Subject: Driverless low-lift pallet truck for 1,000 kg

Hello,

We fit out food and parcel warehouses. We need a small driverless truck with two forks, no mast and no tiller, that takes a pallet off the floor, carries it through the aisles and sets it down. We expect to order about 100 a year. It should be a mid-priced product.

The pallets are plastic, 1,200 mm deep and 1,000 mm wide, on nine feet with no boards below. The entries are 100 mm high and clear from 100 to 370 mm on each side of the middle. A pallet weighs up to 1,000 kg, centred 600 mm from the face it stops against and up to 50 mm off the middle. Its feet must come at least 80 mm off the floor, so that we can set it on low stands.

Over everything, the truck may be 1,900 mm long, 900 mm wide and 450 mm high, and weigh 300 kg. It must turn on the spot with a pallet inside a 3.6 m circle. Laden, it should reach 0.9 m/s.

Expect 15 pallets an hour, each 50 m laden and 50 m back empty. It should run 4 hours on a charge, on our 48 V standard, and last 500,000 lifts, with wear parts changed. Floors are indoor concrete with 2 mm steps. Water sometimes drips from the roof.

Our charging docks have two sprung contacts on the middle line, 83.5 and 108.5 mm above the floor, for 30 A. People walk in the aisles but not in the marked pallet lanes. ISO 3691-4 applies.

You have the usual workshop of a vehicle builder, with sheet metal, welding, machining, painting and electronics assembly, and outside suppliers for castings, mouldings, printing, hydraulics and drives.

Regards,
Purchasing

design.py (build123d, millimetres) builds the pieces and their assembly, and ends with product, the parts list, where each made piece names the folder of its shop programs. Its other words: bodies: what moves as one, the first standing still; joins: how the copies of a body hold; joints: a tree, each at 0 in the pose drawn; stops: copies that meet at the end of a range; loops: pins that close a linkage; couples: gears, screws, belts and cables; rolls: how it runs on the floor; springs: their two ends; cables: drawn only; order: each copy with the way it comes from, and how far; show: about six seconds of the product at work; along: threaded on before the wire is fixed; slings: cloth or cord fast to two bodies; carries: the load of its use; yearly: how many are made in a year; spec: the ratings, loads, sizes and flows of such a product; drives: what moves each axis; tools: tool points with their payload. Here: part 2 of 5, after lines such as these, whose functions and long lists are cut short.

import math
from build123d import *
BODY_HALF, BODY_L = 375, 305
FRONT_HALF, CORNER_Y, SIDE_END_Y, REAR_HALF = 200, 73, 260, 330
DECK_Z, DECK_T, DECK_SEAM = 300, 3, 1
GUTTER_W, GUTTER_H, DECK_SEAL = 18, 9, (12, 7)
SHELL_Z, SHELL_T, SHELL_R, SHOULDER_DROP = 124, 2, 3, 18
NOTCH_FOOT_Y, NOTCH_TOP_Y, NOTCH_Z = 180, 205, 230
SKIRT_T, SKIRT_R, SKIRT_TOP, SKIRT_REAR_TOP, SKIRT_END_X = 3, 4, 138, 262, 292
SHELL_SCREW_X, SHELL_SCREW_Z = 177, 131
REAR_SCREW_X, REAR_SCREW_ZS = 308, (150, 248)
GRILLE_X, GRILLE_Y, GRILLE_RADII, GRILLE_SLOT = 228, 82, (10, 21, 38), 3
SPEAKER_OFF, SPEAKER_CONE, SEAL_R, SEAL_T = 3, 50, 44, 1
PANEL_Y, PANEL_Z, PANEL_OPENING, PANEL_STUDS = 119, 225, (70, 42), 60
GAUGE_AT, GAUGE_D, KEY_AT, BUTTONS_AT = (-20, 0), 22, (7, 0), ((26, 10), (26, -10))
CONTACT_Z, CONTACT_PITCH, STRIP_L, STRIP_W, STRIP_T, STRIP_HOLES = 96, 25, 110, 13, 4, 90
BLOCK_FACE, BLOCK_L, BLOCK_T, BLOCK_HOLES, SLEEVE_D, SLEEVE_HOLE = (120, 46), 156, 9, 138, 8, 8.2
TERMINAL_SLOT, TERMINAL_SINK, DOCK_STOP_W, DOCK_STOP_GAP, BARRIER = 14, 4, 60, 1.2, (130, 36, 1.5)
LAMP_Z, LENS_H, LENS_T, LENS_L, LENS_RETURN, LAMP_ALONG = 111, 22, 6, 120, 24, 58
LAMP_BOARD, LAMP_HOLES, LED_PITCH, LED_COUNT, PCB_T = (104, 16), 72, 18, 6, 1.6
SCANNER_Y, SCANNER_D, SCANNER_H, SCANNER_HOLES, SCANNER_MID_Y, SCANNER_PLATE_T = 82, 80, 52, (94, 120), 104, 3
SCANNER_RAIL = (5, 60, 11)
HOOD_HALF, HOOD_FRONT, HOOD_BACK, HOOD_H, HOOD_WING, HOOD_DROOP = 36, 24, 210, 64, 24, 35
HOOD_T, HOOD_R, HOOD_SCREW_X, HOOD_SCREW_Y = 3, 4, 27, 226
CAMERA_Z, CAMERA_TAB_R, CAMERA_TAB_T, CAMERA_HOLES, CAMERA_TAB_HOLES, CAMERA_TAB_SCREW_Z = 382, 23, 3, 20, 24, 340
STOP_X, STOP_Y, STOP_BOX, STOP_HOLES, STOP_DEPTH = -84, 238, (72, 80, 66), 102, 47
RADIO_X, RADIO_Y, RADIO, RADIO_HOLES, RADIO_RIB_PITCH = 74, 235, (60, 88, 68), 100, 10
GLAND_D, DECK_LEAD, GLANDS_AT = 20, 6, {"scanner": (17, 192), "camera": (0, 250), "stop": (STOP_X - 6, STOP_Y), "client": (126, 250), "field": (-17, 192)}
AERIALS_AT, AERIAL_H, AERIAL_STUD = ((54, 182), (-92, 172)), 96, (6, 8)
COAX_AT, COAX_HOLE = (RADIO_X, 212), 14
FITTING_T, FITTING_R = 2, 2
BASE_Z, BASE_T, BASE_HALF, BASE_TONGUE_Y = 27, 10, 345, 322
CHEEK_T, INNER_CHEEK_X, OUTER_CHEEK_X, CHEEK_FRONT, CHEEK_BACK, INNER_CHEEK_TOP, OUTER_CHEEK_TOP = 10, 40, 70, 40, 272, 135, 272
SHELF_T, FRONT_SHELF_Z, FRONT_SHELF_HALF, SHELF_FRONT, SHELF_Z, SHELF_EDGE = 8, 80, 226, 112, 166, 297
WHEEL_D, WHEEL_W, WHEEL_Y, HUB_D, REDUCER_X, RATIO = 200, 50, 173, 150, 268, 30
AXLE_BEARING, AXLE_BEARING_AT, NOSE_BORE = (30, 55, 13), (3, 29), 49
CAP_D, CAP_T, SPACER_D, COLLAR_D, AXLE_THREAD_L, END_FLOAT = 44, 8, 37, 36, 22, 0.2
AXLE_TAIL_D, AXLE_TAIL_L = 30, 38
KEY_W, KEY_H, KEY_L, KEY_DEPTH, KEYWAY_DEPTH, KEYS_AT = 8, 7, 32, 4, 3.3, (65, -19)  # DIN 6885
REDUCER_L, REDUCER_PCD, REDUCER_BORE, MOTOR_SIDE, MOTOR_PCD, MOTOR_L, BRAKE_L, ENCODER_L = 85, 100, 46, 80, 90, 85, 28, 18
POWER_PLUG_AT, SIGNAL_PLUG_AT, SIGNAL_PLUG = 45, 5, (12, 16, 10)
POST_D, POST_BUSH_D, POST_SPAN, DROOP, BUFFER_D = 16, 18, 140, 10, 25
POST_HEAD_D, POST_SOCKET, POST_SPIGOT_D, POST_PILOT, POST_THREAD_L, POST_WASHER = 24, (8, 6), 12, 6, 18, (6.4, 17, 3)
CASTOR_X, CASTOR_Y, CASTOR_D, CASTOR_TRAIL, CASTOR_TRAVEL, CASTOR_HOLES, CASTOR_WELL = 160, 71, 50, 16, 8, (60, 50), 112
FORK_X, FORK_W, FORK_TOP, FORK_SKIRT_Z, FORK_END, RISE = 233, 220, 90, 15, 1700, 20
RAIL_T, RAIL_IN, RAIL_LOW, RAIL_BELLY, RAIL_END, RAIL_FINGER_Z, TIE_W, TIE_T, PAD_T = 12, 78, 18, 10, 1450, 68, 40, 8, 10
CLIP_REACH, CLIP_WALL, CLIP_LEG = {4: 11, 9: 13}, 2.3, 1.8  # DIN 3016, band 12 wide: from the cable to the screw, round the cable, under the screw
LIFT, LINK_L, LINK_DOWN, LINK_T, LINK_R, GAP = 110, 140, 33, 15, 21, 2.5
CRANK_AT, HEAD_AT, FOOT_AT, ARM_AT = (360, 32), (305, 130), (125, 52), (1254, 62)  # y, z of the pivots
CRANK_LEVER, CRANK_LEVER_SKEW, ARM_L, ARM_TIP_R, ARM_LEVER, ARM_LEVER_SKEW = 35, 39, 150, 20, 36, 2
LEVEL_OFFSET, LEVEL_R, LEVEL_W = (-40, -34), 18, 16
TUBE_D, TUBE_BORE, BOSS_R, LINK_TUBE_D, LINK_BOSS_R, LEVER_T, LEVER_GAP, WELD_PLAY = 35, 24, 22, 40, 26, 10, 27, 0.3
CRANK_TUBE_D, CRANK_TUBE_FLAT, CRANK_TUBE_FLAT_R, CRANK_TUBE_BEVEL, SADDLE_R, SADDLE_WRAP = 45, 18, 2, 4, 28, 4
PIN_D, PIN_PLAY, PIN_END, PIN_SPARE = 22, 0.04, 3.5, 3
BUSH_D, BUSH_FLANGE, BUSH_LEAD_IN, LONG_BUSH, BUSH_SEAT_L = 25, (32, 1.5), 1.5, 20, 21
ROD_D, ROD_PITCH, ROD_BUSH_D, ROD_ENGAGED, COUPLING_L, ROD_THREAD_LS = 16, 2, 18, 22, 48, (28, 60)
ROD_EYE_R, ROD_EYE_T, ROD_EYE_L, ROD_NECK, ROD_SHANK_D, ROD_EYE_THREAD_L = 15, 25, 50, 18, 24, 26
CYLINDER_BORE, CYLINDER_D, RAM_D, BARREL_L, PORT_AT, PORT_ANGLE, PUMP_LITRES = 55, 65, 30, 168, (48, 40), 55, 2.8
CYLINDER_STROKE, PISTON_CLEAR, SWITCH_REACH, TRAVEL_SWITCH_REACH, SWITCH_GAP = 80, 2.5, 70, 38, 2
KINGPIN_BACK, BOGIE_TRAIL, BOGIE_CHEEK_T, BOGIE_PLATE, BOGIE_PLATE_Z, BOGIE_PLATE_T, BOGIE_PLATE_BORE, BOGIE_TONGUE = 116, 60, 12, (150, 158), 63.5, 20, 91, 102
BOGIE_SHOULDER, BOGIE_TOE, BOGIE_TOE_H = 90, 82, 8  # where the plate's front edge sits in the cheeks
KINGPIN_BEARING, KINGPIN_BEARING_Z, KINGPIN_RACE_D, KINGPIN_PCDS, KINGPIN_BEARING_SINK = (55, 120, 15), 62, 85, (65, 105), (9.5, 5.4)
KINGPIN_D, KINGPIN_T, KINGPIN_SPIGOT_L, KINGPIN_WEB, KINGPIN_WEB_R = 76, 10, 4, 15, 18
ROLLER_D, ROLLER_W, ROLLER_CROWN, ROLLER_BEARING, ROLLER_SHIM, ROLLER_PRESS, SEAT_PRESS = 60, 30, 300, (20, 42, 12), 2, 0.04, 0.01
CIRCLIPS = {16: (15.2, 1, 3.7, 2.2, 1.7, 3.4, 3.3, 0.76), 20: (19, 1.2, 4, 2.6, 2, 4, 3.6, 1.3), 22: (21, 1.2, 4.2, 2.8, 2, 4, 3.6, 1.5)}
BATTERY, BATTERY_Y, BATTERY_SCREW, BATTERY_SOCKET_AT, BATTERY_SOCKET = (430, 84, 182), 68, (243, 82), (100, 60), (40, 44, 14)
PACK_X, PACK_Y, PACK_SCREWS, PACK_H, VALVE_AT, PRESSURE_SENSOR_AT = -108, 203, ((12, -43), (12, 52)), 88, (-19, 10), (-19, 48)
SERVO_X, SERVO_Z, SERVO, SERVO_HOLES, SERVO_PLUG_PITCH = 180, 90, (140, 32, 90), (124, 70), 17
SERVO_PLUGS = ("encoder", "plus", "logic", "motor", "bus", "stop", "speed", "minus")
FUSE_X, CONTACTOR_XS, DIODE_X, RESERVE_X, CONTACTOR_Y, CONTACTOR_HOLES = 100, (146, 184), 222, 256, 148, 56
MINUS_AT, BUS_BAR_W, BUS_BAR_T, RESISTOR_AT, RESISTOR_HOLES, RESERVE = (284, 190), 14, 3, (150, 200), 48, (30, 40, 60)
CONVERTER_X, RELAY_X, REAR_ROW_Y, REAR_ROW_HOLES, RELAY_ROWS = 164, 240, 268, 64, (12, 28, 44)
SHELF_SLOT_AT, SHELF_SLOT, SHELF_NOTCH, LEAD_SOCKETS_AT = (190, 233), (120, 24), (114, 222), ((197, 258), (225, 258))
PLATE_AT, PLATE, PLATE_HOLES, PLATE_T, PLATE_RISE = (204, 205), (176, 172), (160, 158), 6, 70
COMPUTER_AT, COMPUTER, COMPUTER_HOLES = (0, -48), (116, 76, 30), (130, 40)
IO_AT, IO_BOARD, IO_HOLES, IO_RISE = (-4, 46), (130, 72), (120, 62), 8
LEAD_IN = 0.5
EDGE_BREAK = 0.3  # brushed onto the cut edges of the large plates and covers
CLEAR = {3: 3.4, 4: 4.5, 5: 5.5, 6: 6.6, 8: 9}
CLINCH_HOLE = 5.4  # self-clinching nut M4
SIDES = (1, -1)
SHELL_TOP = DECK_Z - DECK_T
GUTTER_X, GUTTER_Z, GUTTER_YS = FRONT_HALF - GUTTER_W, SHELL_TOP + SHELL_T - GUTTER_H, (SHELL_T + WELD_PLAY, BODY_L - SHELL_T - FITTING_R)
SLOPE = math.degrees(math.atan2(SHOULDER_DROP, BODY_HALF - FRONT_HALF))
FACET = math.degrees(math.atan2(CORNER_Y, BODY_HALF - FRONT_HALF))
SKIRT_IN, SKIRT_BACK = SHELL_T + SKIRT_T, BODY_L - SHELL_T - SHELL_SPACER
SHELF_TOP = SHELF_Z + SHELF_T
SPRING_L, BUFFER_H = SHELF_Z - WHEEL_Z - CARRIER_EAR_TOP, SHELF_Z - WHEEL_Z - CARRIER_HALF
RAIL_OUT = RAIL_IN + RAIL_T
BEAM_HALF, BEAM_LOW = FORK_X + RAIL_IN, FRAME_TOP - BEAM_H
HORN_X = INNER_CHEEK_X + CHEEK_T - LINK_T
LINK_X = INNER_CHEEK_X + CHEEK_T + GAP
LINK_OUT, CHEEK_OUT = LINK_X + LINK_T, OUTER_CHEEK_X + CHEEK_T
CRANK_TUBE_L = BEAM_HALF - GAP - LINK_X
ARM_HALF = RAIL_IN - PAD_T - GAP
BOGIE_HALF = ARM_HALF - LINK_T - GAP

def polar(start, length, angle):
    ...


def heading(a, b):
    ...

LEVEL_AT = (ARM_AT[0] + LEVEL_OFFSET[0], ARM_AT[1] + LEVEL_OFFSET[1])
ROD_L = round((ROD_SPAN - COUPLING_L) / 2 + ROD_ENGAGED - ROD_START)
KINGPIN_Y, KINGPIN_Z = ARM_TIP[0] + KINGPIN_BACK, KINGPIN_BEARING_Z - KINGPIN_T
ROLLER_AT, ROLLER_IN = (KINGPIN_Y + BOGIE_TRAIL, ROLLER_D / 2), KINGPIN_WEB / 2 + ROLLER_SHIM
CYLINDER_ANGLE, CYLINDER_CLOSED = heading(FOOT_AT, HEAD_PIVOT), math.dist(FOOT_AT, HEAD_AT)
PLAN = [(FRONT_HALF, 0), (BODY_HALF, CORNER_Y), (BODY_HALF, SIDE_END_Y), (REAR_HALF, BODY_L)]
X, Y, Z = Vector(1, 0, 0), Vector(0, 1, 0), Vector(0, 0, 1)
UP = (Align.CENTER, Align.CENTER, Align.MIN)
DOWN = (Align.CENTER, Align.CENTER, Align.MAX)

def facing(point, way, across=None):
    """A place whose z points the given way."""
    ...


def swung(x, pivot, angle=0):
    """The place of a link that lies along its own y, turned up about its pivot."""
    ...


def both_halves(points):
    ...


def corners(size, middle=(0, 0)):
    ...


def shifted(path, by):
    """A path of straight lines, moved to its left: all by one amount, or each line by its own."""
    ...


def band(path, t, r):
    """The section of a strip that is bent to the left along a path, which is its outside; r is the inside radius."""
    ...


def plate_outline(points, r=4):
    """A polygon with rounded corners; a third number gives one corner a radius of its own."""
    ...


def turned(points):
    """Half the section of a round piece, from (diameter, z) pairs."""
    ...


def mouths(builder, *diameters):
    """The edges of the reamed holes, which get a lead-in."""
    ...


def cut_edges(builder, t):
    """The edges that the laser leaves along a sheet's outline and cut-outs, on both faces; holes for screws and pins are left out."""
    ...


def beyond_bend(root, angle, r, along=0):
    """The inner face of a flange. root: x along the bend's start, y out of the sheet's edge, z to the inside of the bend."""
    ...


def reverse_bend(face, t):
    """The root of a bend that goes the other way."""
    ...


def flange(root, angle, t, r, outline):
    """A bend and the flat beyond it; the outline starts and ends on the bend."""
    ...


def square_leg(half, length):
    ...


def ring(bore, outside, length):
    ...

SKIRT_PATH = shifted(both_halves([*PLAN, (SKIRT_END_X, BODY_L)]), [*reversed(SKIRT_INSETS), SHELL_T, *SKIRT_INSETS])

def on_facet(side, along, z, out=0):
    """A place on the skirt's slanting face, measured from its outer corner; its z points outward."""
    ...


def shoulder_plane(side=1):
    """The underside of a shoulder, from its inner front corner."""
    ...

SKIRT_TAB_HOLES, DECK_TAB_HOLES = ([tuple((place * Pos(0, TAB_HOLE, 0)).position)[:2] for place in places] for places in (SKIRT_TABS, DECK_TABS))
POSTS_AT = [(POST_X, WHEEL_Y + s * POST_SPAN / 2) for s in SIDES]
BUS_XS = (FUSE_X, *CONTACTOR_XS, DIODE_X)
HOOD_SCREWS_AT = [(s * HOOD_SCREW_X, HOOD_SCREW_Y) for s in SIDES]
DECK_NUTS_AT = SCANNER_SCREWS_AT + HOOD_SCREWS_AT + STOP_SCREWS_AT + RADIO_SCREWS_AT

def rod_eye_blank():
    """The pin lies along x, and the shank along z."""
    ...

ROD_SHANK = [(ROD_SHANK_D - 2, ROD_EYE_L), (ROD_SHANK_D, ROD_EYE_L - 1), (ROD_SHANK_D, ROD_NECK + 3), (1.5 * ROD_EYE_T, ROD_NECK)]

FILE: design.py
def make_rod_eye():
    """Its round shank is tapped M16 for the pull rod, and runs into the heel beam."""
    with BuildPart() as eye:
        add(rod_eye_blank())
        revolve(turned([*ROD_SHANK, (ROD_SHANK[-1][0], ROD_EYE_L)]), Axis.Z, mode=Mode.SUBTRACT)
        with Locations((0, 0, ROD_EYE_L)):
            Hole(ROD_D / 2, ROD_EYE_THREAD_L)
    return eye.part


def pivot_tube(d, length):
    """Each end is drilled and reamed for a bush."""
    with BuildPart() as tube:
        add(ring(TUBE_BORE, d, length))
        with Locations(Pos(0, 0, length), facing((0, 0, 0), -Z)):
            CounterSinkHole(BUSH_D / 2, BUSH_D / 2 + BUSH_LEAD_IN, BUSH_SEAT_L, counter_sink_angle=90)
    return tube.part


CRANK_TUBE_SEAT = [(TUBE_D, 0), (TUBE_D, LINK_T), (CRANK_TUBE_D - 2 * CRANK_TUBE_BEVEL, LINK_T), (CRANK_TUBE_D, LINK_T + CRANK_TUBE_BEVEL)]


def make_crank_tube():
    """The rod bends it as well as twisting it. The arm is welded into the bevel of its shoulder; the flat makes room for the rod's eye."""
    with BuildPart() as tube:
        add(pivot_tube(CRANK_TUBE_D, CRANK_TUBE_L))
        revolve(turned([*CRANK_TUBE_SEAT, (CRANK_TUBE_D, 0)]), Axis.Z, mode=Mode.SUBTRACT)
        with BuildSketch(Plane.XZ):
            with Locations((CRANK_TUBE_FLAT, FORK_X - LINK_X)):
                RectangleRounded(CRANK_TUBE_D, LEVER_GAP, CRANK_TUBE_FLAT_R, align=(Align.MIN, Align.CENTER))
        extrude(amount=CRANK_TUBE_D, both=True, mode=Mode.SUBTRACT)
    return tube.part


def make_arm_tube():
    return pivot_tube(TUBE_D, 2 * ARM_HALF)


def make_link_tube():
    return pivot_tube(LINK_TUBE_D, 2 * LINK_OUT)


def make_pull_rod():
    """M16 is rolled on both ends; the short thread goes into the eye with high-strength threadlocker.
    Two rods meet in a coupling nut; half a turn of the front one moves the fork tip by about 4 mm."""
    with BuildPart() as rod:
        Cylinder(ROD_D / 2, ROD_L, align=UP)
        chamfer(rod.edges().filter_by(GeomType.CIRCLE), 2)
    return rod.part


# Each pin: its diameter, and the width between its two circlips
PIN_SIZES = {name: (d, width + PIN_SPARE) for name, d, width in (
    ("Foot pin", PIN_D, 2 * (INNER_CHEEK_X + CHEEK_T)), ("Link pin", PIN_D, CHEEK_OUT - INNER_CHEEK_X), ("Upper pin", PIN_D, 2 * CHEEK_OUT), ("Head pin", PIN_D, 2 * LINK_OUT),
    ("Crank pin", PIN_D, BEAM_HALF + RAIL_T - HORN_X), ("Arm pin", PIN_D, 2 * RAIL_OUT), ("Bogie pin", PIN_D, 2 * ARM_HALF), ("Rod pin", ROD_D, LEVER_GAP + 2 * LEVER_T))}
PIN_SIZES["Roller axle"] = (ROLLER_BEARING[0], 2 * (ROLLER_IN + ROLLER_W + END_FLOAT))


def pin(nominal, grip):
    groove, clip = CIRCLIPS[nominal][:2]
    d, end = nominal - PIN_PLAY, grip / 2 + PIN_END
    half = [(d, grip / 2), (groove, grip / 2), (groove, grip / 2 + clip + 0.1), (d, grip / 2 + clip + 0.1), (d, end - 0.5), (d - 1, end), (0, end)]
    with BuildPart() as part:
        revolve(turned([(size, -z) for size, z in reversed(half)] + half), Axis.Z)
    return part.part


def make_foot_pin():
    return pin(*PIN_SIZES["Foot pin"])


def make_link_pin():
    return pin(*PIN_SIZES["Link pin"])


def make_upper_pin():
    return pin(*PIN_SIZES["Upper pin"])


def make_head_pin():
    return pin(*PIN_SIZES["Head pin"])


def make_crank_pin():
    return pin(*PIN_SIZES["Crank pin"])


def make_arm_pin():
    return pin(*PIN_SIZES["Arm pin"])


def make_bogie_pin():
    return pin(*PIN_SIZES["Bogie pin"])


def make_rod_pin():
    return pin(*PIN_SIZES["Rod pin"])


def make_roller_axle():
    return pin(*PIN_SIZES["Roller axle"])


# Load roller bogie: y from the kingpin, z from the floor

def make_bogie_cheek():
    """Its toe reaches under the plate and is fillet welded all round, to its full height at the end."""
    top = BOGIE_PLATE_Z + BOGIE_PLATE_T
    upper, lower = (-KINGPIN_BACK, ARM_AT[1]), (LEVEL_OFFSET[0] - KINGPIN_BACK, LEVEL_AT[1])
    with BuildPart() as cheek:
        with BuildSketch(Plane.YZ):
            add(plate_outline([(-BOGIE_SHOULDER, top, 0), (upper[0] - ARM_TIP_R, top), (lower[0] - LEVEL_R, lower[1] + LEVEL_R), (lower[0] - LEVEL_R, RAIL_BELLY), (lower[0] + LEVEL_R, RAIL_BELLY),
                               (-BOGIE_TOE, BOGIE_PLATE_Z - BOGIE_TOE_H, 0), (-BOGIE_TOE, BOGIE_PLATE_Z, 0), (-BOGIE_SHOULDER, BOGIE_PLATE_Z, 0)], 14))
            with Locations(upper, lower):
                Circle(PIN_D / 2, mode=Mode.SUBTRACT)
        extrude(amount=BOGIE_CHEEK_T)
        chamfer(mouths(cheek, PIN_D), LEAD_IN)
    return cheek.part


KINGPIN_SEAT = (KINGPIN_BEARING[1] + 0.1, KINGPIN_BEARING_Z + KINGPIN_BEARING[2] - BOGIE_PLATE_Z)
INNER_RING_HOLES, OUTER_RING_HOLES = ([polar((0, 0), d / 2, 22.5 + 45 * k) for k in range(8)] for d in KINGPIN_PCDS)


def make_bogie_plate():
    """The swivel bearing is screwed into it from below; the tongue lies between the cheeks, and the shoulders on their toes."""
    half_x, back, tongue = BOGIE_PLATE[0] / 2, BOGIE_PLATE[1] - BOGIE_SHOULDER, BOGIE_HALF - BOGIE_CHEEK_T
    with BuildPart() as plate:
        with BuildSketch():
            add(plate_outline(both_halves([(tongue, -BOGIE_TONGUE, 0), (tongue, -BOGIE_SHOULDER, 0), (half_x, -BOGIE_SHOULDER, 20), (half_x, back, 50)])))
            Circle(BOGIE_PLATE_BORE / 2, mode=Mode.SUBTRACT)
            with Locations(*OUTER_RING_HOLES):
                Circle(5 / 2, mode=Mode.SUBTRACT)
        extrude(amount=BOGIE_PLATE_T)
        Cylinder(KINGPIN_SEAT[0] / 2, KINGPIN_SEAT[1], align=UP, mode=Mode.SUBTRACT)
    return plate.part


def kingpin_profile():
    """From the spigot, which centres it in the bearing's inner ring, down to the flange's rim."""
    spigot, top = KINGPIN_BEARING[0] - PIN_PLAY, KINGPIN_T + KINGPIN_SPIGOT_L
    return [(spigot - 2 * LEAD_IN, top), (spigot, top - LEAD_IN), (spigot, KINGPIN_T), (KINGPIN_D, KINGPIN_T), (KINGPIN_D, 0)]


def make_kingpin():
    """The bearing's seat and spigot are cut to size after the web is welded on."""
    with BuildPart() as kingpin:
        revolve(turned([(0, KINGPIN_T + KINGPIN_SPIGOT_L), *kingpin_profile(), (0, 0)]), Axis.Z)
        with Locations(*[(x, y, KINGPIN_T) for x, y in INNER_RING_HOLES]):
            Hole(CLEAR[5] / 2)
    return kingpin.part


def make_kingpin_web():
    """Stands between the two rollers; its welds stop short of the kingpin's screws."""
    (y, z), r, reach = (BOGIE_TRAIL, ROLLER_D / 2), KINGPIN_WEB_R, KINGPIN_D / 2 - 2
    with BuildPart() as web:
        with BuildSketch(Plane.YZ):
            add(plate_outline([(-reach, KINGPIN_Z, 0), (-reach, KINGPIN_Z - 8, 4), (y - r, z - r), (y + r, z - r), (y + r, z + r), (reach, KINGPIN_Z, 0)], r - 2))
            with Locations((y, z)):
                Circle(ROLLER_BEARING[0] / 2, mode=Mode.SUBTRACT)
        extrude(amount=KINGPIN_WEB / 2, both=True)
        chamfer(mouths(web, ROLLER_BEARING[0]), LEAD_IN)
    return web.part


# Body covers

def make_skirt(brushed=True):
    with BuildPart() as skirt:
        extrude(Pos(0, 0, BASE_Z) * band(SKIRT_PATH, SKIRT_T, SKIRT_R), SKIRT_REAR_TOP - BASE_Z, dir=Z)
        with BuildSketch(Plane.YZ):  # low in front, high behind the shell's notch
            Polygon((-1, SKIRT_TOP), (NOTCH_FOOT_Y - 12, SKIRT_TOP), (NOTCH_TOP_Y - 12, SKIRT_REAR_TOP), (-1, SKIRT_REAR_TOP), align=None)
        extrude(amount=BODY_HALF, both=True, mode=Mode.SUBTRACT)
        with BuildSketch(Plane.XZ):
            with Locations((0, CONTACT_Z)):
                Rectangle(BLOCK_FACE[0] + 0.6, BLOCK_FACE[1] + 0.6)
                with GridLocations(BLOCK_HOLES, 0, 2, 1):
                    Circle(CLEAR[4] / 2)
            with Locations(*[(s * SHELL_SCREW_X, SHELL_SCREW_Z) for s in SIDES]):
                Circle(CLINCH_HOLE / 2)
        extrude(amount=-SKIRT_IN, mode=Mode.SUBTRACT)
        with Locations(*[facing((s * REAR_SCREW_X, SKIRT_BACK, z), Y) for s in SIDES for z in REAR_SCREW_ZS]):
            Hole(CLEAR[5] / 2, SKIRT_IN)
        with Locations(*[on_facet(s, LAMP_ALONG, LAMP_Z) for s in SIDES]):
            Hole(12 / 2, SKIRT_IN)  # the lamp's lead is potted here with silicone
            with GridLocations(LAMP_HOLES, 0, 2, 1):
                Hole(3 / 2, SKIRT_IN)
        if brushed:
            chamfer(cut_edges(skirt, SKIRT_T), EDGE_BREAK)
    return skirt.part


SHELL_END = polar(PLAN[3], 6, heading(PLAN[3], PLAN[2]))


def make_shell_wall(brushed=True):
    with BuildPart() as wall:
        extrude(Pos(0, 0, SHELL_Z) * band(both_halves([*PLAN[:3], SHELL_END]), SHELL_T, SHELL_R), SHELL_TOP - SHELL_Z, dir=Z)
        with BuildSketch(Plane.XZ):  # the shoulders fall toward the sides
            for s in SIDES:
                Polygon((s * FRONT_HALF, SHELL_TOP), (s * (2 * BODY_HALF - FRONT_HALF), SHELL_TOP - 2 * SHOULDER_DROP), (s * BODY_HALF, DECK_Z + 10), align=None)
        extrude(amount=BODY_L, both=True, mode=Mode.SUBTRACT)
        with BuildSketch(Plane.YZ):
            add(plate_outline([(NOTCH_FOOT_Y, SHELL_Z), (NOTCH_TOP_Y, NOTCH_Z, 4), (BODY_L, NOTCH_Z), (BODY_L, SHELL_Z)], 0))
        extrude(amount=BODY_HALF, both=True, mode=Mode.SUBTRACT)
        with BuildSketch(Plane((BODY_HALF, PANEL_Y, PANEL_Z), Y, X)):
            RectangleRounded(*PANEL_OPENING, 2)
            with GridLocations(0, PANEL_STUDS, 1, 2):
                Circle(3 / 2)
        extrude(amount=-SHELL_T, mode=Mode.SUBTRACT)
        with Locations(*[facing((s * SHELL_SCREW_X, 0, SHELL_SCREW_Z), -Y) for s in SIDES]):
            Hole(CLEAR[4] / 2, SKIRT_IN)
        if brushed:  # up to the panel's opening; the upper edge is welded, or lies under the deck
            chamfer(cut_edges(wall, SHELL_T).filter_by_position(Axis.Z, 0, PANEL_Z + PANEL_OPENING[1] / 2 + 1), EDGE_BREAK)
    return wall.part


def grille_arc(radius, middle, span):
    return Edge.make_circle(radius, start_angle=middle - span / 2, end_angle=middle + span / 2)


def make_right_shoulder(brushed=True):
    """Drawn flat, from its inner front corner."""
    stretch, lean = 1 / math.cos(math.radians(SLOPE)), math.tan(math.radians(SLOPE))
    side, bend_y = (BODY_HALF - FRONT_HALF) * stretch - 0.2, BODY_L - SHELL_T - FITTING_R
    back = (REAR_HALF + BODY_L - bend_y - FRONT_HALF) * stretch - 0.2
    leg = (SHELL_TOP - NOTCH_Z) / stretch - FITTING_R
    with BuildPart() as back_leg:
        add(flange(Plane((0, bend_y, 0), -X, -Z), 90, SHELL_T, FITTING_R, [(-back, 0), (-back, leg - back * lean), (-leg * lean, leg - leg * lean * lean), (0, 0)]))
        if brushed:
            chamfer(cut_edges(back_leg, SHELL_T).filter_by_position(Axis.Y, bend_y + 0.5, BODY_L + 1), EDGE_BREAK)
    with BuildPart() as shoulder:
        with BuildSketch():
            add(plate_outline([(0, 0, 0), (side, CORNER_Y), (side, SIDE_END_Y), (back, bend_y, 0), (0, bend_y, 0)], SHELL_R + SHELL_T))
            with Locations(((GRILLE_X - FRONT_HALF) * stretch, GRILLE_Y)):
                Circle(GRILLE_SLOT / 2, mode=Mode.SUBTRACT)
                for radius, span, middles in zip(GRILLE_RADII, (75, 60, 36), ((60, 180, 300), (45, 135, 225, 315), (-100, -50, 0, 50, 100))):
                    for middle in middles:
                        SlotArc(grille_arc(radius, middle, span), GRILLE_SLOT, mode=Mode.SUBTRACT)
        extrude(amount=SHELL_T)
        if brushed:
            chamfer(cut_edges(shoulder, SHELL_T).filter_by_position(Axis.Y, 0, bend_y - 1), EDGE_BREAK)
        add(back_leg.part)
        with Locations(shoulder_plane().location.inverse() * facing((REAR_SCREW_X, BODY_L, REAR_SCREW_ZS[1]), Y)):
            Hole(CLEAR[5] / 2, SKIRT_IN)
    return shoulder.part


def make_left_shoulder(brushed=True):
    return mirror(make_right_shoulder(brushed), Plane.YZ)


def make_deck(brushed=True):
    with BuildPart() as deck:
        with BuildSketch():
            Rectangle(2 * (FRONT_HALF - SHELL_T - DECK_SEAM), BODY_L, align=(Align.CENTER, Align.MIN))
            for s in SIDES:  # the outer ring of each grille runs on over the deck
                with Locations((s * GRILLE_X, GRILLE_Y)):
                    SlotArc(grille_arc(GRILLE_RADII[-1], 90 + s * 90, 44), GRILLE_SLOT, mode=Mode.SUBTRACT)
            for d, holes in ((CLEAR[5], DECK_TAB_HOLES), (CLINCH_HOLE, DECK_NUTS_AT), (GLAND_D + 0.2, GLANDS_AT.values()), (CLEAR[AERIAL_STUD[0]], AERIALS_AT), (COAX_HOLE, [COAX_AT])):
                with Locations(*holes):
                    Circle(d / 2, mode=Mode.SUBTRACT)
        extrude(amount=-DECK_T)
        if brushed:
            chamfer(cut_edges(deck, DECK_T), EDGE_BREAK)
    return deck.part


def make_grille_seal():
    """Closes the slots beside the speaker, whose plastic cone closes the rest."""
    with BuildPart() as seal:
        with BuildSketch():
            Circle(SEAL_R)
            split(bisect_by=Plane.YZ.offset(FRONT_HALF + DECK_SEAM - GRILLE_X))
            with Locations((SPEAKER_OFF, 0)):
                Circle(SPEAKER_CONE / 2, mode=Mode.SUBTRACT)
        extrude(amount=-SEAL_T)
    return seal.part


def make_gutter():
    """Welded all along a shoulder's inner edge, it laps under the deck and carries its seal. It drains behind the rear wall."""
    with BuildPart() as gutter:
        extrude(Plane.XZ * band([(-GUTTER_W, 0), (0, 0), (0, GUTTER_H)], SHELL_T, FITTING_R), (GUTTER_YS[1] - GUTTER_YS[0]) / 2, both=True)
    return gutter.part


def make_deck_seal():
    """At its free height: the gutter squeezes it to 5 mm. It also closes the grille's slot in the deck."""
    with BuildPart() as seal:
        Box(DECK_SEAL[0], GUTTER_YS[1] - GUTTER_YS[0], DECK_SEAL[1], align=DOWN)
    return seal.part


def make_side_panel():
    with BuildPart() as panel:
        with BuildSketch():
            RectangleRounded(PANEL_OPENING[0] + 10, PANEL_STUDS + 14, 4)
            for d, holes in ((GAUGE_D + 0.3, [GAUGE_AT]), (16.2, [KEY_AT]), (10.2, BUTTONS_AT), (CLEAR[3], [(0, s * PANEL_STUDS / 2) for s in SIDES])):
                with Locations(*holes):
                    Circle(d / 2, mode=Mode.SUBTRACT)
        extrude(amount=-FITTING_T)
    return panel.part


def make_contact_block():
    """z points out through the skirt's window. The strips are screwed down on brass sleeves, so that no plastic lies in the clamp."""
    with BuildPart() as block:
        Box(BLOCK_L, BLOCK_FACE[1], BLOCK_T, align=DOWN)
        Box(*BLOCK_FACE, SKIRT_T, align=UP)
        with BuildSketch(Plane.XY.offset(-BLOCK_T)):  # the terminals are sunk in slots
            with GridLocations(BLOCK_L, CONTACT_PITCH, 2, 2):
                SlotCenterToCenter(BLOCK_L - STRIP_HOLES, TERMINAL_SLOT)
        extrude(amount=TERMINAL_SINK, mode=Mode.SUBTRACT)
        with GridLocations(STRIP_HOLES, CONTACT_PITCH, 2, 2):
            Hole(SLEEVE_HOLE / 2)
        with GridLocations(BLOCK_HOLES, 0, 2, 1):
            Hole(4 / 2)
    return block.part


def make_contact_strip():
    with BuildPart() as strip:
        with BuildSketch():
            RectangleRounded(STRIP_L, STRIP_W, 2)
        extrude(amount=STRIP_T)
        with Locations((0, 0, STRIP_T)):
            with GridLocations(STRIP_HOLES, 0, 2, 1):
                CounterSinkHole(CLEAR[4] / 2, 1.12 * 4, counter_sink_angle=90)
    return strip.part


def make_corner_lens():
    """Wraps the skirt's corner, and clamps the lamp board to it. z points outward, x toward the corner."""
    corner = (LAMP_ALONG, 0)
    path = shifted([polar(corner, LENS_RETURN, FACET - 90), corner, (LAMP_ALONG - LENS_L, 0)], -LENS_T)
    with BuildPart() as lens:
        extrude(Plane.XZ * band(path, LENS_T, SKIRT_R + SKIRT_T), LENS_H / 2, both=True)
        Box(LAMP_BOARD[0] + 1, LAMP_BOARD[1] + 1, LENS_T - 1.8, align=UP, mode=Mode.SUBTRACT)
        with Locations((0, 0, PCB_T)):
            with GridLocations(LAMP_HOLES, 0, 2, 1):
                Cylinder(3.5, LENS_T - PCB_T, align=UP)
                Hole(CLEAR[3] / 2)
        with Locations((0, 0, LENS_T)):
            with GridLocations(LED_PITCH, 0, LED_COUNT, 1):
                Cone(5.5, 3.5, 1.2, align=UP)
    return lens.part


def circuit_board(size, holes):
    with BuildPart() as board:
        Box(*size, PCB_T, align=UP)
        with Locations(*holes):
            Hole(3.2 / 2)
    return board.part


def make_lamp_board():
    return circuit_board(LAMP_BOARD, [(s * LAMP_HOLES / 2, 0) for s in SIDES])


def make_io_board():
    return circuit_board(IO_BOARD, corners(IO_HOLES))


def make_bus_bar():
    with BuildPart() as bar:
        with BuildSketch():
            with Locations(((BUS_XS[0] + BUS_XS[-1]) / 2, 0)):
                RectangleRounded(BUS_XS[-1] - BUS_XS[0] + 16, BUS_BAR_W, 2)
            with Locations(*[(x, 0) for x in BUS_XS]):
                Circle(CLEAR[5] / 2, mode=Mode.SUBTRACT)
        extrude(amount=BUS_BAR_T)
    return bar.part

def make_electrical_plate():
    with BuildPart() as plate:
        with BuildSketch():
            RectangleRounded(*PLATE, 6)
            for d, holes in ((CLEAR[4], corners(PLATE_HOLES)), (4, corners(COMPUTER_HOLES, COMPUTER_AT)), (3, corners(IO_HOLES, IO_AT))):
                with Locations(*holes):
                    Circle(d / 2, mode=Mode.SUBTRACT)
            SlotOverall(140, 16, mode=Mode.SUBTRACT)  # cables come up here
            with Locations((PLATE[0] / 2, POSTS_AT[0][1] - PLATE_AT[1])):  # the rear guide post is drawn up through here
                RectangleRounded(50, POST_HEAD_D + 6, 10, mode=Mode.SUBTRACT)
        extrude(amount=PLATE_T)
    return plate.part


# Deck fittings: z from the deck

def make_scanner_plate():
    with BuildPart() as plate:
        with BuildSketch():
            RectangleRounded(SCANNER_HOLES[0] + 20, SCANNER_HOLES[1] + 22, 8)
            with GridLocations(*SCANNER_HOLES, 2, 2):
                Circle(CLEAR[4] / 2, mode=Mode.SUBTRACT)
        extrude(amount=SCANNER_PLATE_T)
    return plate.part


def make_scanner_hood():
    t, r = HOOD_T, HOOD_R
    roof, back = HOOD_H - t, HOOD_BACK - t - r
    wing = [(HOOD_FRONT, 0), (HOOD_FRONT + 4, HOOD_WING), (SCANNER_Y + 10, HOOD_WING), (back - 15, 8), (back - 15, 0)]
    root, leg = Plane((0, back, roof), -X, -Z), roof - t - 2 * r
    with BuildPart() as hood:
        with Locations((0, HOOD_FRONT, roof)):
            Box(2 * HOOD_HALF, back - HOOD_FRONT, t, align=(Align.CENTER, Align.MIN, Align.MIN))
        for s in SIDES:
            add(flange(Plane((s * HOOD_HALF, 0, roof), Y * s, -Z), HOOD_DROOP, t, r, [(s * y, out) for y, out in wing]))
        add(flange(root, 90, t, r, square_leg(HOOD_HALF, leg)))
        add(flange(reverse_bend(beyond_bend(root, 90, r, leg), t), 90, t, r, square_leg(HOOD_HALF, HOOD_SCREW_Y + 7 - HOOD_BACK - r)))
        with Locations(*[(x, y, t) for x, y in HOOD_SCREWS_AT]):
            Hole(CLEAR[4] / 2, t)
        with Locations(*[facing((s * CAMERA_TAB_HOLES / 2, HOOD_BACK, CAMERA_TAB_SCREW_Z - DECK_Z), Y) for s in SIDES]):
            Hole(3 / 2, t)
    return hood.part


def make_camera_tab():
    low = CAMERA_TAB_SCREW_Z - CAMERA_Z
    with BuildPart() as tab:
        with BuildSketch():
            Circle(CAMERA_TAB_R)
            Rectangle(2 * CAMERA_TAB_R, 10 - low, align=(Align.CENTER, Align.MAX))
            with GridLocations(CAMERA_HOLES, 0, 2, 1):
                Circle(CLEAR[3] / 2, mode=Mode.SUBTRACT)
            with Locations(*[(s * CAMERA_TAB_HOLES / 2, low) for s in SIDES]):
                Circle(CLEAR[3] / 2, mode=Mode.SUBTRACT)
        extrude(amount=CAMERA_TAB_T)
    return tab.part


def make_stop_box():
    t, r = FITTING_T, FITTING_R
    half_x, half_y, roof = STOP_BOX[0] / 2 - t - r, STOP_BOX[1] / 2 - t - r, STOP_BOX[2] - t
    leg, wide = roof - t - 2 * r, half_y + r - 0.4
    with BuildPart() as box:
        with Locations((0, 0, roof)):
            Box(2 * half_x, 2 * half_y, t, align=UP)
            Hole(22.3 / 2)
        for s in SIDES:
            side = [(2 - half_y, 0), (2 - half_y, 2), (-wide, 2), (-wide, roof - r - 0.5), (wide, roof - r - 0.5), (wide, 2), (half_y - 2, 2), (half_y - 2, 0)]
            add(flange(Plane((s * half_x, 0, roof), Y * s, -Z), 90, t, r, side))
            root = Plane((0, s * half_y, roof), X * -s, -Z)
            add(flange(root, 90, t, r, square_leg(half_x - 1, leg)))
            add(flange(reverse_bend(beyond_bend(root, 90, r, leg), t), 90, t, r, square_leg(half_x - 1, (STOP_HOLES - STOP_BOX[1]) / 2 + 6 - r)))
        with Locations((0, 0, t)):
            with GridLocations(0, STOP_HOLES, 1, 2):
                Hole(CLEAR[4] / 2, t)
    return box.part


# Standard parts

SOCKET = {3: 2.5, 4: 3, 5: 4, 6: 5, 8: 6}
CAP_HEAD = {3: 5.5, 4: 7, 5: 8.5, 6: 10, 8: 13}
NUT_SIZES = {3: (5.5, 2.4), 4: (7, 3.2), 6: (10, 3), 12: (17, 4), 16: (24, 8), 18: (24, 4), 20: (26, 6)}


def screw(standard, d, length):
    head, top = {"ISO4762": ([(CAP_HEAD[d], 0), (CAP_HEAD[d], 0.9 * d), (CAP_HEAD[d] - 0.2 * d, d)], d),
                 "ISO7380": ([(min(1.9 * d, 14), 0), (min(1.9 * d, 14), 0.08 * d), (1.6 * d, 0.3 * d), (0.9 * d, 0.55 * d)], 0.55 * d),
                 "ISO10642": ([(2.24 * d, 0)], 0)}[standard]
    neck = -0.62 * d if standard == "ISO10642" else 0
    with BuildPart() as part:
        revolve(turned([(0, -length), (0.8 * d, -length), (d, 0.1 * d - length), (d, neck), *head, (0, top)]), Axis.Z)
        with BuildSketch(Plane.XY.offset(top)):
            RegularPolygon((SOCKET[d] if standard == "ISO4762" else 0.625 * d) / 2, 6, major_radius=False)
        extrude(amount=-0.4 * d, mode=Mode.SUBTRACT)
    return part.part


def nut(d, *size):
    flats, height = size or NUT_SIZES[d]
    with BuildPart() as part:
        with BuildSketch():
            RegularPolygon(flats / 2, 6, major_radius=False)
            Circle(d / 2, mode=Mode.SUBTRACT)
        extrude(amount=height)
    return part.part


def make_clinch_nut():
    with BuildPart() as part:
        revolve(turned([(4, -0.9), (CLINCH_HOLE, -0.9), (CLINCH_HOLE, 0), (7.9, 0), (7.9, 2), (4, 2)]), Axis.Z)
    return part.part


def make_contact_nut():
    with BuildPart() as part:
        add(nut(4))
        revolve(turned([(4, 3.2), (6.6, 3.2), (5.6, 5), (4, 5)]), Axis.Z)
    return part.part


def p_clip(d):
    """The cable runs along y, and the screw stands at +x."""
    outer, reach = d / 2 + CLIP_WALL, CLIP_REACH[d]
    with BuildPart() as clip:
        with BuildSketch(Plane.XZ):
            Rectangle(reach + 6, CLIP_LEG, align=(Align.MIN, Align.MIN))
            with Locations((0, outer)):
                Circle(outer)
                Circle(d / 2, mode=Mode.SUBTRACT)
        extrude(amount=6, both=True)
        with Locations((reach, 0, 0)):
            Hole(5.3 / 2)
    return clip.part


def make_slot_edging():
    with BuildPart() as edging:
        for z, height, grow in ((-1.5, 1.5, 6), (0, SHELF_T, 0), (SHELF_T, 1.5, 6)):
            with BuildSketch(Plane.XY.offset(z)):
                SlotOverall(SHELF_SLOT[0] + grow, SHELF_SLOT[1] + grow)
                SlotOverall(SHELF_SLOT[0] - 4, SHELF_SLOT[1] - 4, mode=Mode.SUBTRACT)
            extrude(amount=height)
    return edging.part


def standoff(d, flats, length, stud):
    with BuildPart() as part:
        with BuildSketch():
            RegularPolygon(flats / 2, 6, major_radius=False)
        extrude(amount=length)
        Cylinder(d / 2, stud, align=DOWN)
        with Locations((0, 0, length)):
            Hole(d / 2, min(length - 2, 10))
    return part.part


def circlip(d):
    groove, t, lug, back, hole, wide, gap, _ = CIRCLIPS[d]
    inner, across = groove / 2, (gap + wide) / 2
    with BuildPart() as clip:
        with BuildSketch() as flat:
            with Locations((0, 0.2 * back)):
                Circle(inner + 0.8 * back)
            with Locations(*[(s * across, -0.6 * inner) for s in SIDES]):
                Rectangle(wide, inner + lug, align=(Align.CENTER, Align.MAX))
            Circle(inner + lug, mode=Mode.INTERSECT)
            Circle(inner, mode=Mode.SUBTRACT)
            Rectangle(gap, d, align=(Align.CENTER, Align.MAX), mode=Mode.SUBTRACT)
            fillet(flat.vertices(), 0.15 * back)
            with Locations(*[(s * across, -math.sqrt((inner + lug - hole) ** 2 - across ** 2)) for s in SIDES]):
                Circle(hole / 2, mode=Mode.SUBTRACT)
        extrude(amount=t)
    return clip.part


def bush(bore, outside, length):
    with BuildPart() as part:
        revolve(turned([(bore, 0), (outside - 0.6, 0), (outside, 0.8), (outside, length - 0.8), (outside - 0.6, length), (bore, length)]), Axis.Z)
    return part.part


def flanged_bush(length):
    """The flange lies on z = 0, and takes the side thrust."""
    flange_d, t = BUSH_FLANGE
    with BuildPart() as part:
        revolve(turned([(PIN_D, -length), (BUSH_D - 0.6, -length), (BUSH_D, 0.8 - length), (BUSH_D, 0), (flange_d, 0), (flange_d, t), (PIN_D, t)]), Axis.Z)
    return part.part


def bearing_rings(bearing, split):
    bore, outside, width = bearing
    return ring(bore, split, width), ring(split + 0.2, outside, width)


def make_axle_key():
    with BuildPart() as key:
        with BuildSketch():
            SlotOverall(KEY_L, KEY_W)
        extrude(amount=KEY_H)
    return key.part


def make_kingpin_inner_ring():
    with BuildPart() as inner:
        add(ring(KINGPIN_BEARING[0], KINGPIN_RACE_D, KINGPIN_BEARING[2]))
        with Locations(*INNER_RING_HOLES):
            Hole(5 / 2)
    return inner.part


def make_kingpin_outer_ring():
    with BuildPart() as outer:
        add(ring(KINGPIN_RACE_D + 0.1, *KINGPIN_BEARING[1:]))
        with Locations(*[facing((x, y, 0), -Z) for x, y in OUTER_RING_HOLES]):
            CounterBoreHole(CLEAR[5] / 2, KINGPIN_BEARING_SINK[0] / 2, KINGPIN_BEARING_SINK[1])
    return outer.part


# Bought units of the drive

def make_drive_tyre():
    with BuildPart() as tyre:
        Cylinder(WHEEL_D / 2, WHEEL_W, align=UP)
        fillet(tyre.edges().filter_by(GeomType.CIRCLE), 5)
        Hole(HUB_D / 2)
    return tyre.part


def make_reducer():
    with BuildPart() as case:
        Cylinder(MOTOR_SIDE / 2, REDUCER_L, align=DOWN)
        for z, side, thick in ((0, 90, 12), (18 - REDUCER_L, MOTOR_SIDE, 18)):
            with BuildSketch(Plane.XY.offset(z)):
                RectangleRounded(side, side, 6)
            extrude(amount=-thick)
        Cylinder(AXLE_BEARING[1] / 2 - 0.02, AXLE_BEARING_AT[0] - END_FLOAT, align=UP)
        Cylinder(24, AXLE_BEARING_AT[0], align=UP, mode=Mode.SUBTRACT)
        Hole(REDUCER_BORE / 2)
        with PolarLocations(REDUCER_PCD / 2, 4, 45):
            Hole(6 / 2, 12)
        with Locations((0, 0, -REDUCER_L)):
            Hole(70 / 2, 3.5)
            with PolarLocations(MOTOR_PCD / 2, 4, 45):
                Hole(5 / 2, 14)
    return case.part


def make_reducer_output():
    with BuildPart() as output:
        revolve(turned([(AXLE_TAIL_D, -0.5), (REDUCER_BORE - 0.1, -0.5), (REDUCER_BORE - 0.1, -42), (0, -42), (0, -AXLE_TAIL_L - 2), (AXLE_TAIL_D, -AXLE_TAIL_L - 2)]), Axis.Z)
        Box(AXLE_TAIL_D / 2 + KEYWAY_DEPTH, KEY_W, AXLE_TAIL_L + 2, align=(Align.MIN, Align.CENTER, Align.MAX), mode=Mode.SUBTRACT)
    return output.part


def make_reducer_input():
    with BuildPart() as sun:
        revolve(turned([(0, -42.5), (REDUCER_BORE - 0.1, -42.5), (REDUCER_BORE - 0.1, 4 - REDUCER_L), (19, 4 - REDUCER_L), (19, 35 - REDUCER_L), (0, 35 - REDUCER_L)]), Axis.Z)
        with Locations((0, 0, 35 - REDUCER_L)):
            Box(12.3, 6, 32, align=(Align.MIN, Align.CENTER, Align.MAX), mode=Mode.SUBTRACT)
    return sun.part


def motor_section():
    with BuildSketch() as section:
        RectangleRounded(MOTOR_SIDE, MOTOR_SIDE, 6)
        with PolarLocations(MOTOR_PCD / 2 + 3, 4, 45):
            Circle(9, mode=Mode.SUBTRACT)
    return section.sketch


def make_motor_stator():
    """80 mm servo flange: spigot 70, bolt circle 90, shaft 19. z = 0 is the flange's face."""
    with BuildPart() as stator:
        extrude(motor_section(), -MOTOR_L)
        with BuildSketch():
            RectangleRounded(MOTOR_SIDE, MOTOR_SIDE, 6)
        extrude(amount=-8)
        Cylinder(35 - 0.02, 3, align=UP)
        with Locations((MOTOR_SIDE / 2, 0, -POWER_PLUG_AT)):  # power plug
            Box(14, 20, 22, align=(Align.MIN, Align.CENTER, Align.CENTER))
        revolve(turned([(0, 3), (19.1, 3), (19.1, -12), (45, -12), (45, -MOTOR_L), (0, -MOTOR_L)]), Axis.Z, mode=Mode.SUBTRACT)
        with PolarLocations(MOTOR_PCD / 2, 4, 45):
            Hole(CLEAR[5] / 2, 8)
    return stator.part


def make_motor_rotor():
    tail = -MOTOR_L - BRAKE_L - 10
    with BuildPart() as rotor:
        revolve(turned([(0, 35), (18, 35), (19, 34.5), (19, -12.2), (44, -12.2), (44, 0.2 - MOTOR_L), (12, 0.2 - MOTOR_L), (12, tail), (0, tail)]), Axis.Z)
        with BuildSketch(Plane((6, 0, 20), Z, X)):  # its key
            SlotOverall(25, 6)
        extrude(amount=6)
    return rotor.part


def make_motor_brake():
    with BuildPart() as brake:
        extrude(motor_section(), -BRAKE_L)
        with Locations((MOTOR_SIDE / 2, 0, -SIGNAL_PLUG_AT)):  # the brake's plug, through which its supply loops, and behind it the encoder's
            Box(2 * SIGNAL_PLUG[0], *SIGNAL_PLUG[1:], align=(Align.MIN, Align.CENTER, Align.CENTER))
        Hole(12.1 / 2)
    return brake.part


def make_motor_encoder():
    with BuildPart() as cap:
        Cylinder(34, ENCODER_L, align=DOWN)
        fillet(cap.edges().group_by(Axis.Z)[0], 5)
        Hole(12.1 / 2, 11)
    return cap.part


def make_load_buffer():
    with BuildPart() as buffer:
        Cylinder(BUFFER_D / 2, BUFFER_H, align=UP)
        fillet(buffer.edges().group_by(Axis.Z)[-1], 1)
        Cylinder(6 / 2, 8, align=DOWN)
    return buffer.part


def make_castor_plate():
    with BuildPart() as plate:
        with BuildSketch():
            RectangleRounded(CASTOR_HOLES[0] + 16, CASTOR_HOLES[1] + 16, 8)
            with GridLocations(*CASTOR_HOLES, 2, 2):
                Circle(6 / 2, mode=Mode.SUBTRACT)
        extrude(amount=-8)
        revolve(turned([(0, -8), (56, -8), (56, -11), (14, -11), (14, -15), (22, -15), (22, -17), (0, -17)]), Axis.Z)
    return plate.part


CASTOR_AXLE_AT, CASTOR_BLOCK, CASTOR_SPRING_L = (CASTOR_TRAIL, CASTOR_D / 2 - FRONT_SHELF_Z), (12, 16, 14), 26
CASTOR_SPRING_Z = CASTOR_AXLE_AT[1] + CASTOR_BLOCK[2] / 2


def make_castor_fork():
    y, z = CASTOR_AXLE_AT
    with BuildPart() as fork:
        revolve(turned([(0, -17.2), (22.2, -17.2), (22.2, -14.9), (14.1, -14.9), (14.1, -11), (58, -11), (58, -19), (0, -19)]), Axis.Z)
        with BuildSketch(Plane.YZ):
            add(plate_outline([(-22, -19, 0), (y - 17, z - 11), (y + 15, z - 11), (28, -19, 0)], 4))
            with Locations((y, z - CASTOR_BLOCK[2] / 2)):
                for width, room in ((CASTOR_BLOCK[1] + 0.1, CASTOR_TRAVEL), (10.5, CASTOR_SPRING_L)):
                    Rectangle(width, CASTOR_BLOCK[2] + room, align=(Align.CENTER, Align.MIN), mode=Mode.SUBTRACT)
        extrude(amount=5, both=True)
    return fork.part


def make_castor_axle():
    """Its block slides in the fork's window."""
    with BuildPart() as axle:
        Box(*CASTOR_BLOCK)
        for s in SIDES:
            with Locations(facing((s * 5.1, 0, 0), X * s)):
                Cylinder(10, 1, align=UP)
                Cylinder(5, 23, align=UP)
            with Locations(facing((s * 25, 0, 0), X * s)):
                Cylinder(8, 3, align=UP)
    return axle.part


def make_castor_wheel():
    with BuildPart() as wheel:
        Cylinder(CASTOR_D / 2, 20, align=UP)
        fillet(wheel.edges().filter_by(GeomType.CIRCLE), 3)
        Hole(10.1 / 2)
        with Locations((0, 0, 20)):
            Hole(10, 1.4)
    return wheel.part


def make_load_roller():
    """The tread is crowned, so that it twists on a small patch."""
    (_, outside, width), edge = ROLLER_BEARING, ROLLER_D / 2 - ROLLER_W ** 2 / 8 / ROLLER_CROWN
    with BuildPart() as roller:
        with BuildSketch(Plane.XZ) as section:
            with BuildLine():
                Polyline((edge, 0), (0, 0), (0, ROLLER_W), (edge, ROLLER_W))
                ThreePointArc((edge, 0), (ROLLER_D / 2, ROLLER_W / 2), (edge, ROLLER_W))
            make_face()
            fillet(section.vertices().group_by(Axis.X)[-1], 2)
        revolve(axis=Axis.Z)
        Hole(outside / 2 - 3)
        with Locations((0, 0, 0), (0, 0, ROLLER_W)):
            Hole((outside - ROLLER_PRESS) / 2, width)
    return roller.part


# Bought units of the lift; the cylinder lies along y from its foot pin

BORE_START, PISTON_L, ELBOW = 30, 26, swung(0, PORT_AT, PORT_ANGLE - 90)


def make_cylinder_barrel():
    with BuildPart() as barrel:
        with Locations(facing((0, 16, 0), Y)):
            Cylinder(CYLINDER_D / 2, BARREL_L - 16, align=UP)
        chamfer(barrel.edges().filter_by(GeomType.CIRCLE).sort_by(Axis.Y)[0], 8)
        Cylinder(BOSS_R, 2 * (INNER_CHEEK_X - GAP), rotation=(0, 90, 0))
        with Locations((0, PORT_AT[0], CYLINDER_D / 2 - 4)):  # G1/4 port with a burst valve and an elbow
            Cylinder(10, 20, align=UP)
        with Locations(ELBOW):
            Cylinder(7, 24, align=UP)
        with Locations(facing((0, BORE_START, 0), Y)):
            Cylinder(CYLINDER_BORE / 2, PISTON_L + CYLINDER_STROKE, align=UP, mode=Mode.SUBTRACT)
            Cylinder(RAM_D / 2 + 0.03, BARREL_L, align=UP, mode=Mode.SUBTRACT)
        with Locations(facing((0, 0, 0), X)):
            Hole(PIN_D / 2)
    return barrel.part


def make_cylinder_ram():
    with BuildPart() as ram:
        with Locations(facing((0, BORE_START + PISTON_CLEAR, 0), Y)):
            Cylinder(CYLINDER_BORE / 2 - 0.03, PISTON_L, align=UP)
            Cylinder(RAM_D / 2, CYLINDER_CLOSED - 46, align=UP)
        with Locations(facing((0, CYLINDER_CLOSED, 0), X)):
            Cylinder(BOSS_R, 2 * (HORN_X - GAP))
            Hole(PIN_D / 2)
    return ram.part


def make_pump_block():
    with BuildPart() as block:
        Box(38, 162, PACK_H, align=(Align.MAX, Align.CENTER, Align.MIN))
        with Locations((0, 12, 0)):
            Box(22, 134, 6, align=(Align.MIN, Align.CENTER, Align.MIN))
        with Locations(facing((0, -68, 71), X)):  # G1/4 outlet
            Cylinder(8, 14, align=UP)
        with Locations((*VALVE_AT, PACK_H)):  # lowering valve, with a knob that opens it by hand
            Cylinder(14, 24, align=UP)
            Cylinder(7, 30, align=UP)
        with Locations((*PRESSURE_SENSOR_AT, PACK_H)):  # gauge port M10 x 1
            Hole(10 / 2, 10)
        with BuildSketch(Plane.XY.offset(PACK_H)):  # relief valve
            with Locations((-19, -25)):
                RegularPolygon(11, 6)
        extrude(amount=14)
        with Locations(*PACK_SCREWS):
            Hole(CLEAR[6] / 2, 7)
    return block.part


def make_pressure_sensor():
    with BuildPart() as sensor:
        with BuildSketch():
            RegularPolygon(19 / 2, 6, major_radius=False)
        extrude(amount=8)
        Cylinder(9, 26, align=UP)
        Cylinder(10 / 2, 8, align=DOWN)
    return sensor.part


def make_pump_motor():
    with BuildPart() as motor:
        with Locations(facing((-38, -37, 46), -X)):
            Cylinder(42, 145, align=UP)
        fillet(motor.edges().filter_by(GeomType.CIRCLE).sort_by(Axis.X)[0], 6)
        with Locations((-150, -37, 84)):
            Box(24, 30, 16, align=UP)
    return motor.part


def make_oil_tank():
    with BuildPart() as tank:
        with Locations((-38, 46, 46)):
            Box(118, 72, 84, align=(Align.MAX, Align.CENTER, Align.CENTER))
        fillet(tank.edges().filter_by(Axis.X), 12)
        with Locations((-67, 46, 88)):  # filler, under the deck
            Cylinder(13, 12, align=UP)
    return tank.part


def barrel_sensor(d, length):
    """z = 0 is its sensing face."""
    with BuildPart() as sensor:
        Cylinder(d / 2, length, align=UP)
        with Locations((0, 0, length)):
            Cylinder(0.35 * d, 4, align=UP)
    return sensor.part


# Bought electrical units

def make_battery():
    ear_z = SHELF_TOP - FRONT_SHELF_Z - SHELF_T
    with BuildPart() as battery:
        Box(*BATTERY, align=UP)
        fillet(battery.edges().filter_by(Axis.Z), 4)
        with Locations((0, BATTERY_SCREW[1] - BATTERY_Y, ear_z)):
            Box(2 * BATTERY_SCREW[0] + 22, 30, 4, align=UP)
            with GridLocations(2 * BATTERY_SCREW[0], 0, 2, 1):
                Hole(CLEAR[8] / 2)
        with Locations((BATTERY_SOCKET_AT[0], BATTERY_SOCKET_AT[1] - BATTERY_Y, BATTERY[2])):  # keyed socket for power and data, under the deck
            Box(*BATTERY_SOCKET, align=UP)
    return battery.part


def make_servo_drive():
    """Its back lies on y = 0."""
    with BuildPart() as drive:
        Box(*SERVO, align=(Align.CENTER, Align.MAX, Align.CENTER))
        with Locations((0, -SERVO[1], -18)):  # keyed plugs; both supplies, CAN and the stop circuit loop through them
            with GridLocations(SERVO_PLUG_PITCH, 0, len(SERVO_PLUGS), 1):
                Box(SERVO_PLUG_PITCH - 4, 14, 24, align=(Align.CENTER, Align.MAX, Align.CENTER))
        with Locations(*[facing((x, 0, z), Y) for x, z in corners(SERVO_HOLES)]):
            Hole(4 / 2, 10)
    return drive.part


def footed_unit(size, holes, extras=()):
    """A case on a 4 mm foot with a screw hole at each end; extras are its terminals, as (place, size)."""
    with BuildPart() as unit:
        Box(*size, align=UP)
        fillet(unit.edges().filter_by(Axis.Z), 3)
        Box(max(2 * max(x for x, _ in holes) + 12, 24), max(2 * max(y for _, y in holes) + 12, 24), 4, align=UP)
        for place, block in extras:
            with Locations(place):
                Box(*block)
        with Locations(*holes):
            Hole(CLEAR[4] / 2, 5)
    return unit.part


def along_y(span):
    return [(0, s * span / 2) for s in SIDES]


def along_x(span):
    return [(s * span / 2, 0) for s in SIDES]


def stud_unit(width, plug=True):
    """Two power terminals on top, tapped M5, and a small plug behind."""
    with BuildPart() as unit:
        add(footed_unit((width, 40, 42), along_y(CONTACTOR_HOLES), [((0, s * 11, 47), (10, 10, 10)) for s in SIDES] + [((0, 21, 30), (14, 4, 10))] * plug))
        with Locations(*[(0, s * 11, 52) for s in SIDES]):
            Hole(5 / 2, 8)
    return unit.part


def make_precharge_resistor():
    return footed_unit((36, 16, 16), along_x(RESISTOR_HOLES))


def make_reserve_battery():
    return footed_unit(RESERVE, along_y(CONTACTOR_HOLES), [((0, RESERVE[1] / 2 + 1, z), (22, 4, 10)) for z in (18, 30)])


def make_lead_socket():
    """M12, for a panel thread M16 x 1.5; its wires leave at the back."""
    with BuildPart() as socket:
        with BuildSketch():
            RegularPolygon(19 / 2, 6, major_radius=False)
        extrude(amount=4)
        Cylinder(12 / 2, 14, align=UP)
        Cylinder(16 / 2, CHEEK_T, align=DOWN)
    return socket.part


def make_lead_plug():
    with BuildPart() as plug:
        revolve(turned([(0, 14), (12, 14), (12, 5), (15, 5), (15, 30), (8, 44), (0, 44)]), Axis.Z)
    return plug.part


def make_converter():
    return footed_unit((52, 36, 50), along_x(REAR_ROW_HOLES), [((0, -20, 34), (40, 6, 14))])


def make_safety_relay():
    return footed_unit((45, 36, 62), along_x(REAR_ROW_HOLES), [((0, -20, z), (40, 6, 12)) for z in RELAY_ROWS])


def make_computer():
    return footed_unit(COMPUTER, corners(COMPUTER_HOLES), [((-COMPUTER[0] / 2 - 1, y, 20), (4, 16, 14)) for y in (-20, 0, 20)] + [((s * 14, COMPUTER[1] / 2 + 1, 20), (16, 4, 12)) for s in SIDES])


def make_wireless_client():
    """Its lid overhangs the case. On the outer side, cooling ribs stand on a foot rail between two corner posts, and run up past the lid."""
    side, length, height = RADIO[0] / 2, *RADIO[1:]
    ribs = [((side, y, height / 2 + 1.5), (6, 3, height + 3)) for y in range(-25, 26, RADIO_RIB_PITCH)]
    posts = [((side, s * (length / 2 - 4), height / 2), (8, 8, height)) for s in SIDES]
    lid, rail = ((0, 0, height - 1.5), (RADIO[0] + 3, length + 3, 3)), ((side, 0, 4), (14, length, 8))
    with BuildPart() as client:
        add(footed_unit(RADIO, along_y(RADIO_HOLES), [lid, rail, *posts, *ribs]))
        with Locations(facing((side, 4 - length / 2, height - 8), X)):  # knurled earthing screw
            Cylinder(4, 8, align=UP)
        with Locations((4, 4, RADIO[2])):  # angled M12 plug
            Cylinder(7, 8, align=UP)
            with Locations((0, 0, 8)):
                Cylinder(10, 10, align=UP)
    return client.part


def make_aerial():
    d, length = AERIAL_STUD
    with BuildPart() as aerial:
        revolve(turned([(0, -length), (d, -length), (d, 0), (12, 0), (12, 14), (9, 17), (6.5, AERIAL_H - 2), (4, AERIAL_H), (0, AERIAL_H)]), Axis.Z)
    return aerial.part


def make_scanner():
    back = SCANNER_MID_Y - SCANNER_Y
    with BuildPart() as scanner:
        with BuildSketch():
            with Locations((0, back)):
                RectangleRounded(SCANNER_HOLES[0] + 12, SCANNER_HOLES[1] + 14, 6)
                with GridLocations(*SCANNER_HOLES, 2, 2):
                    Circle(CLEAR[4] / 2, mode=Mode.SUBTRACT)
        extrude(amount=5)
        with GridLocations(SCANNER_HOLES[0] + SCANNER_RAIL[0], 0, 2, 1):  # a low rail on each side of the window
            Box(*SCANNER_RAIL, align=UP)
        with Locations((0, SCANNER_D / 2 + 24, 0)):
            Box(SCANNER_D, 46, SCANNER_H, align=UP)
        with Locations((0, 0, SCANNER_H)):
            Cylinder(SCANNER_D / 2 + 1, 5, align=DOWN)
            Box(SCANNER_D - 20, SCANNER_D / 2 + 2, 5, align=(Align.CENTER, Align.MIN, Align.MAX))
    return scanner.part


def make_scanner_window():
    return ring(SCANNER_D - 5, SCANNER_D, SCANNER_H - 10)


def make_scanner_mirror():
    with BuildPart() as head:
        Cylinder(26, SCANNER_H - 14, align=UP)
    return head.part


def make_scanner_lamp():
    with BuildPart() as lamp:
        Cone(6, 4, 3, align=UP)
    return lamp.part


def make_camera():
    with BuildPart() as camera:
        Cylinder(18, 24, align=UP)
        Cylinder(10, 30, align=UP)
        with Locations(*along_x(CAMERA_HOLES)):
            Hole(3 / 2, 8)
    return camera.part


def make_stop_body():
    with BuildPart() as body:
        Cylinder(29.5 / 2, 11, align=UP)
        fillet(body.edges().group_by(Axis.Z)[-1], 1.2)
        Cylinder(22 / 2, 13, align=DOWN)
        with Locations((0, 0, 11)):
            Hole(9.17, 6)
    return body.part


def make_stop_head():
    with BuildPart() as head:
        with Locations((0, 0, 39)):
            Cylinder(40 / 2, 19, align=DOWN)
        fillet(head.edges().group_by(Axis.Z)[-1], 9.5)
        fillet(head.edges().group_by(Axis.Z)[0], 1.5)
        with Locations((0, 0, 10.2)):
            Cylinder(9.02, 26, align=UP)
    return head.part


def make_stop_nut():
    with BuildPart() as ring_nut:
        with Locations((0, 0, -FITTING_T)):
            Cylinder(29 / 2, 6, align=DOWN)
            Hole(22 / 2)
            with PolarLocations(29 / 2, 12):
                Hole(1.45)
    return ring_nut.part


def make_stop_contacts():
    with BuildPart() as contacts:
        with Locations((0, 0, -13)):
            Box(29.5, 29.5, 6, align=DOWN)
        fillet(contacts.edges().filter_by(Axis.Z), 2)
        with Locations((0, 0, -STOP_DEPTH)):
            with GridLocations(10, 0, 2, 1):
                Box(9.7, 38, 28, align=UP)
            with GridLocations(10, 28, 2, 2):  # terminal screws
                Cylinder(3.25, 3, align=UP, mode=Mode.SUBTRACT)
        with Locations(*[(x, y, 2.2 - STOP_DEPTH) for x, y in corners((10, 28))]):
            Cylinder(2.75, 2.4)
        with Locations(*[(x, y, 8 - STOP_DEPTH) for x, y in corners((10, 38))]):  # wire entries
            Box(4.5, 12, 4.5, mode=Mode.SUBTRACT)
    return contacts.part


def make_gauge():
    with BuildPart() as gauge:
        Cylinder(GAUGE_D / 2 + 2, 2.5, align=UP)
        Cylinder(GAUGE_D / 2, 20, align=DOWN)
        with Locations(*[(0, s * GAUGE_D / 2, -FITTING_T) for s in SIDES]):  # snap barbs
            Box(5, 1.4, 3, align=DOWN)
    return gauge.part
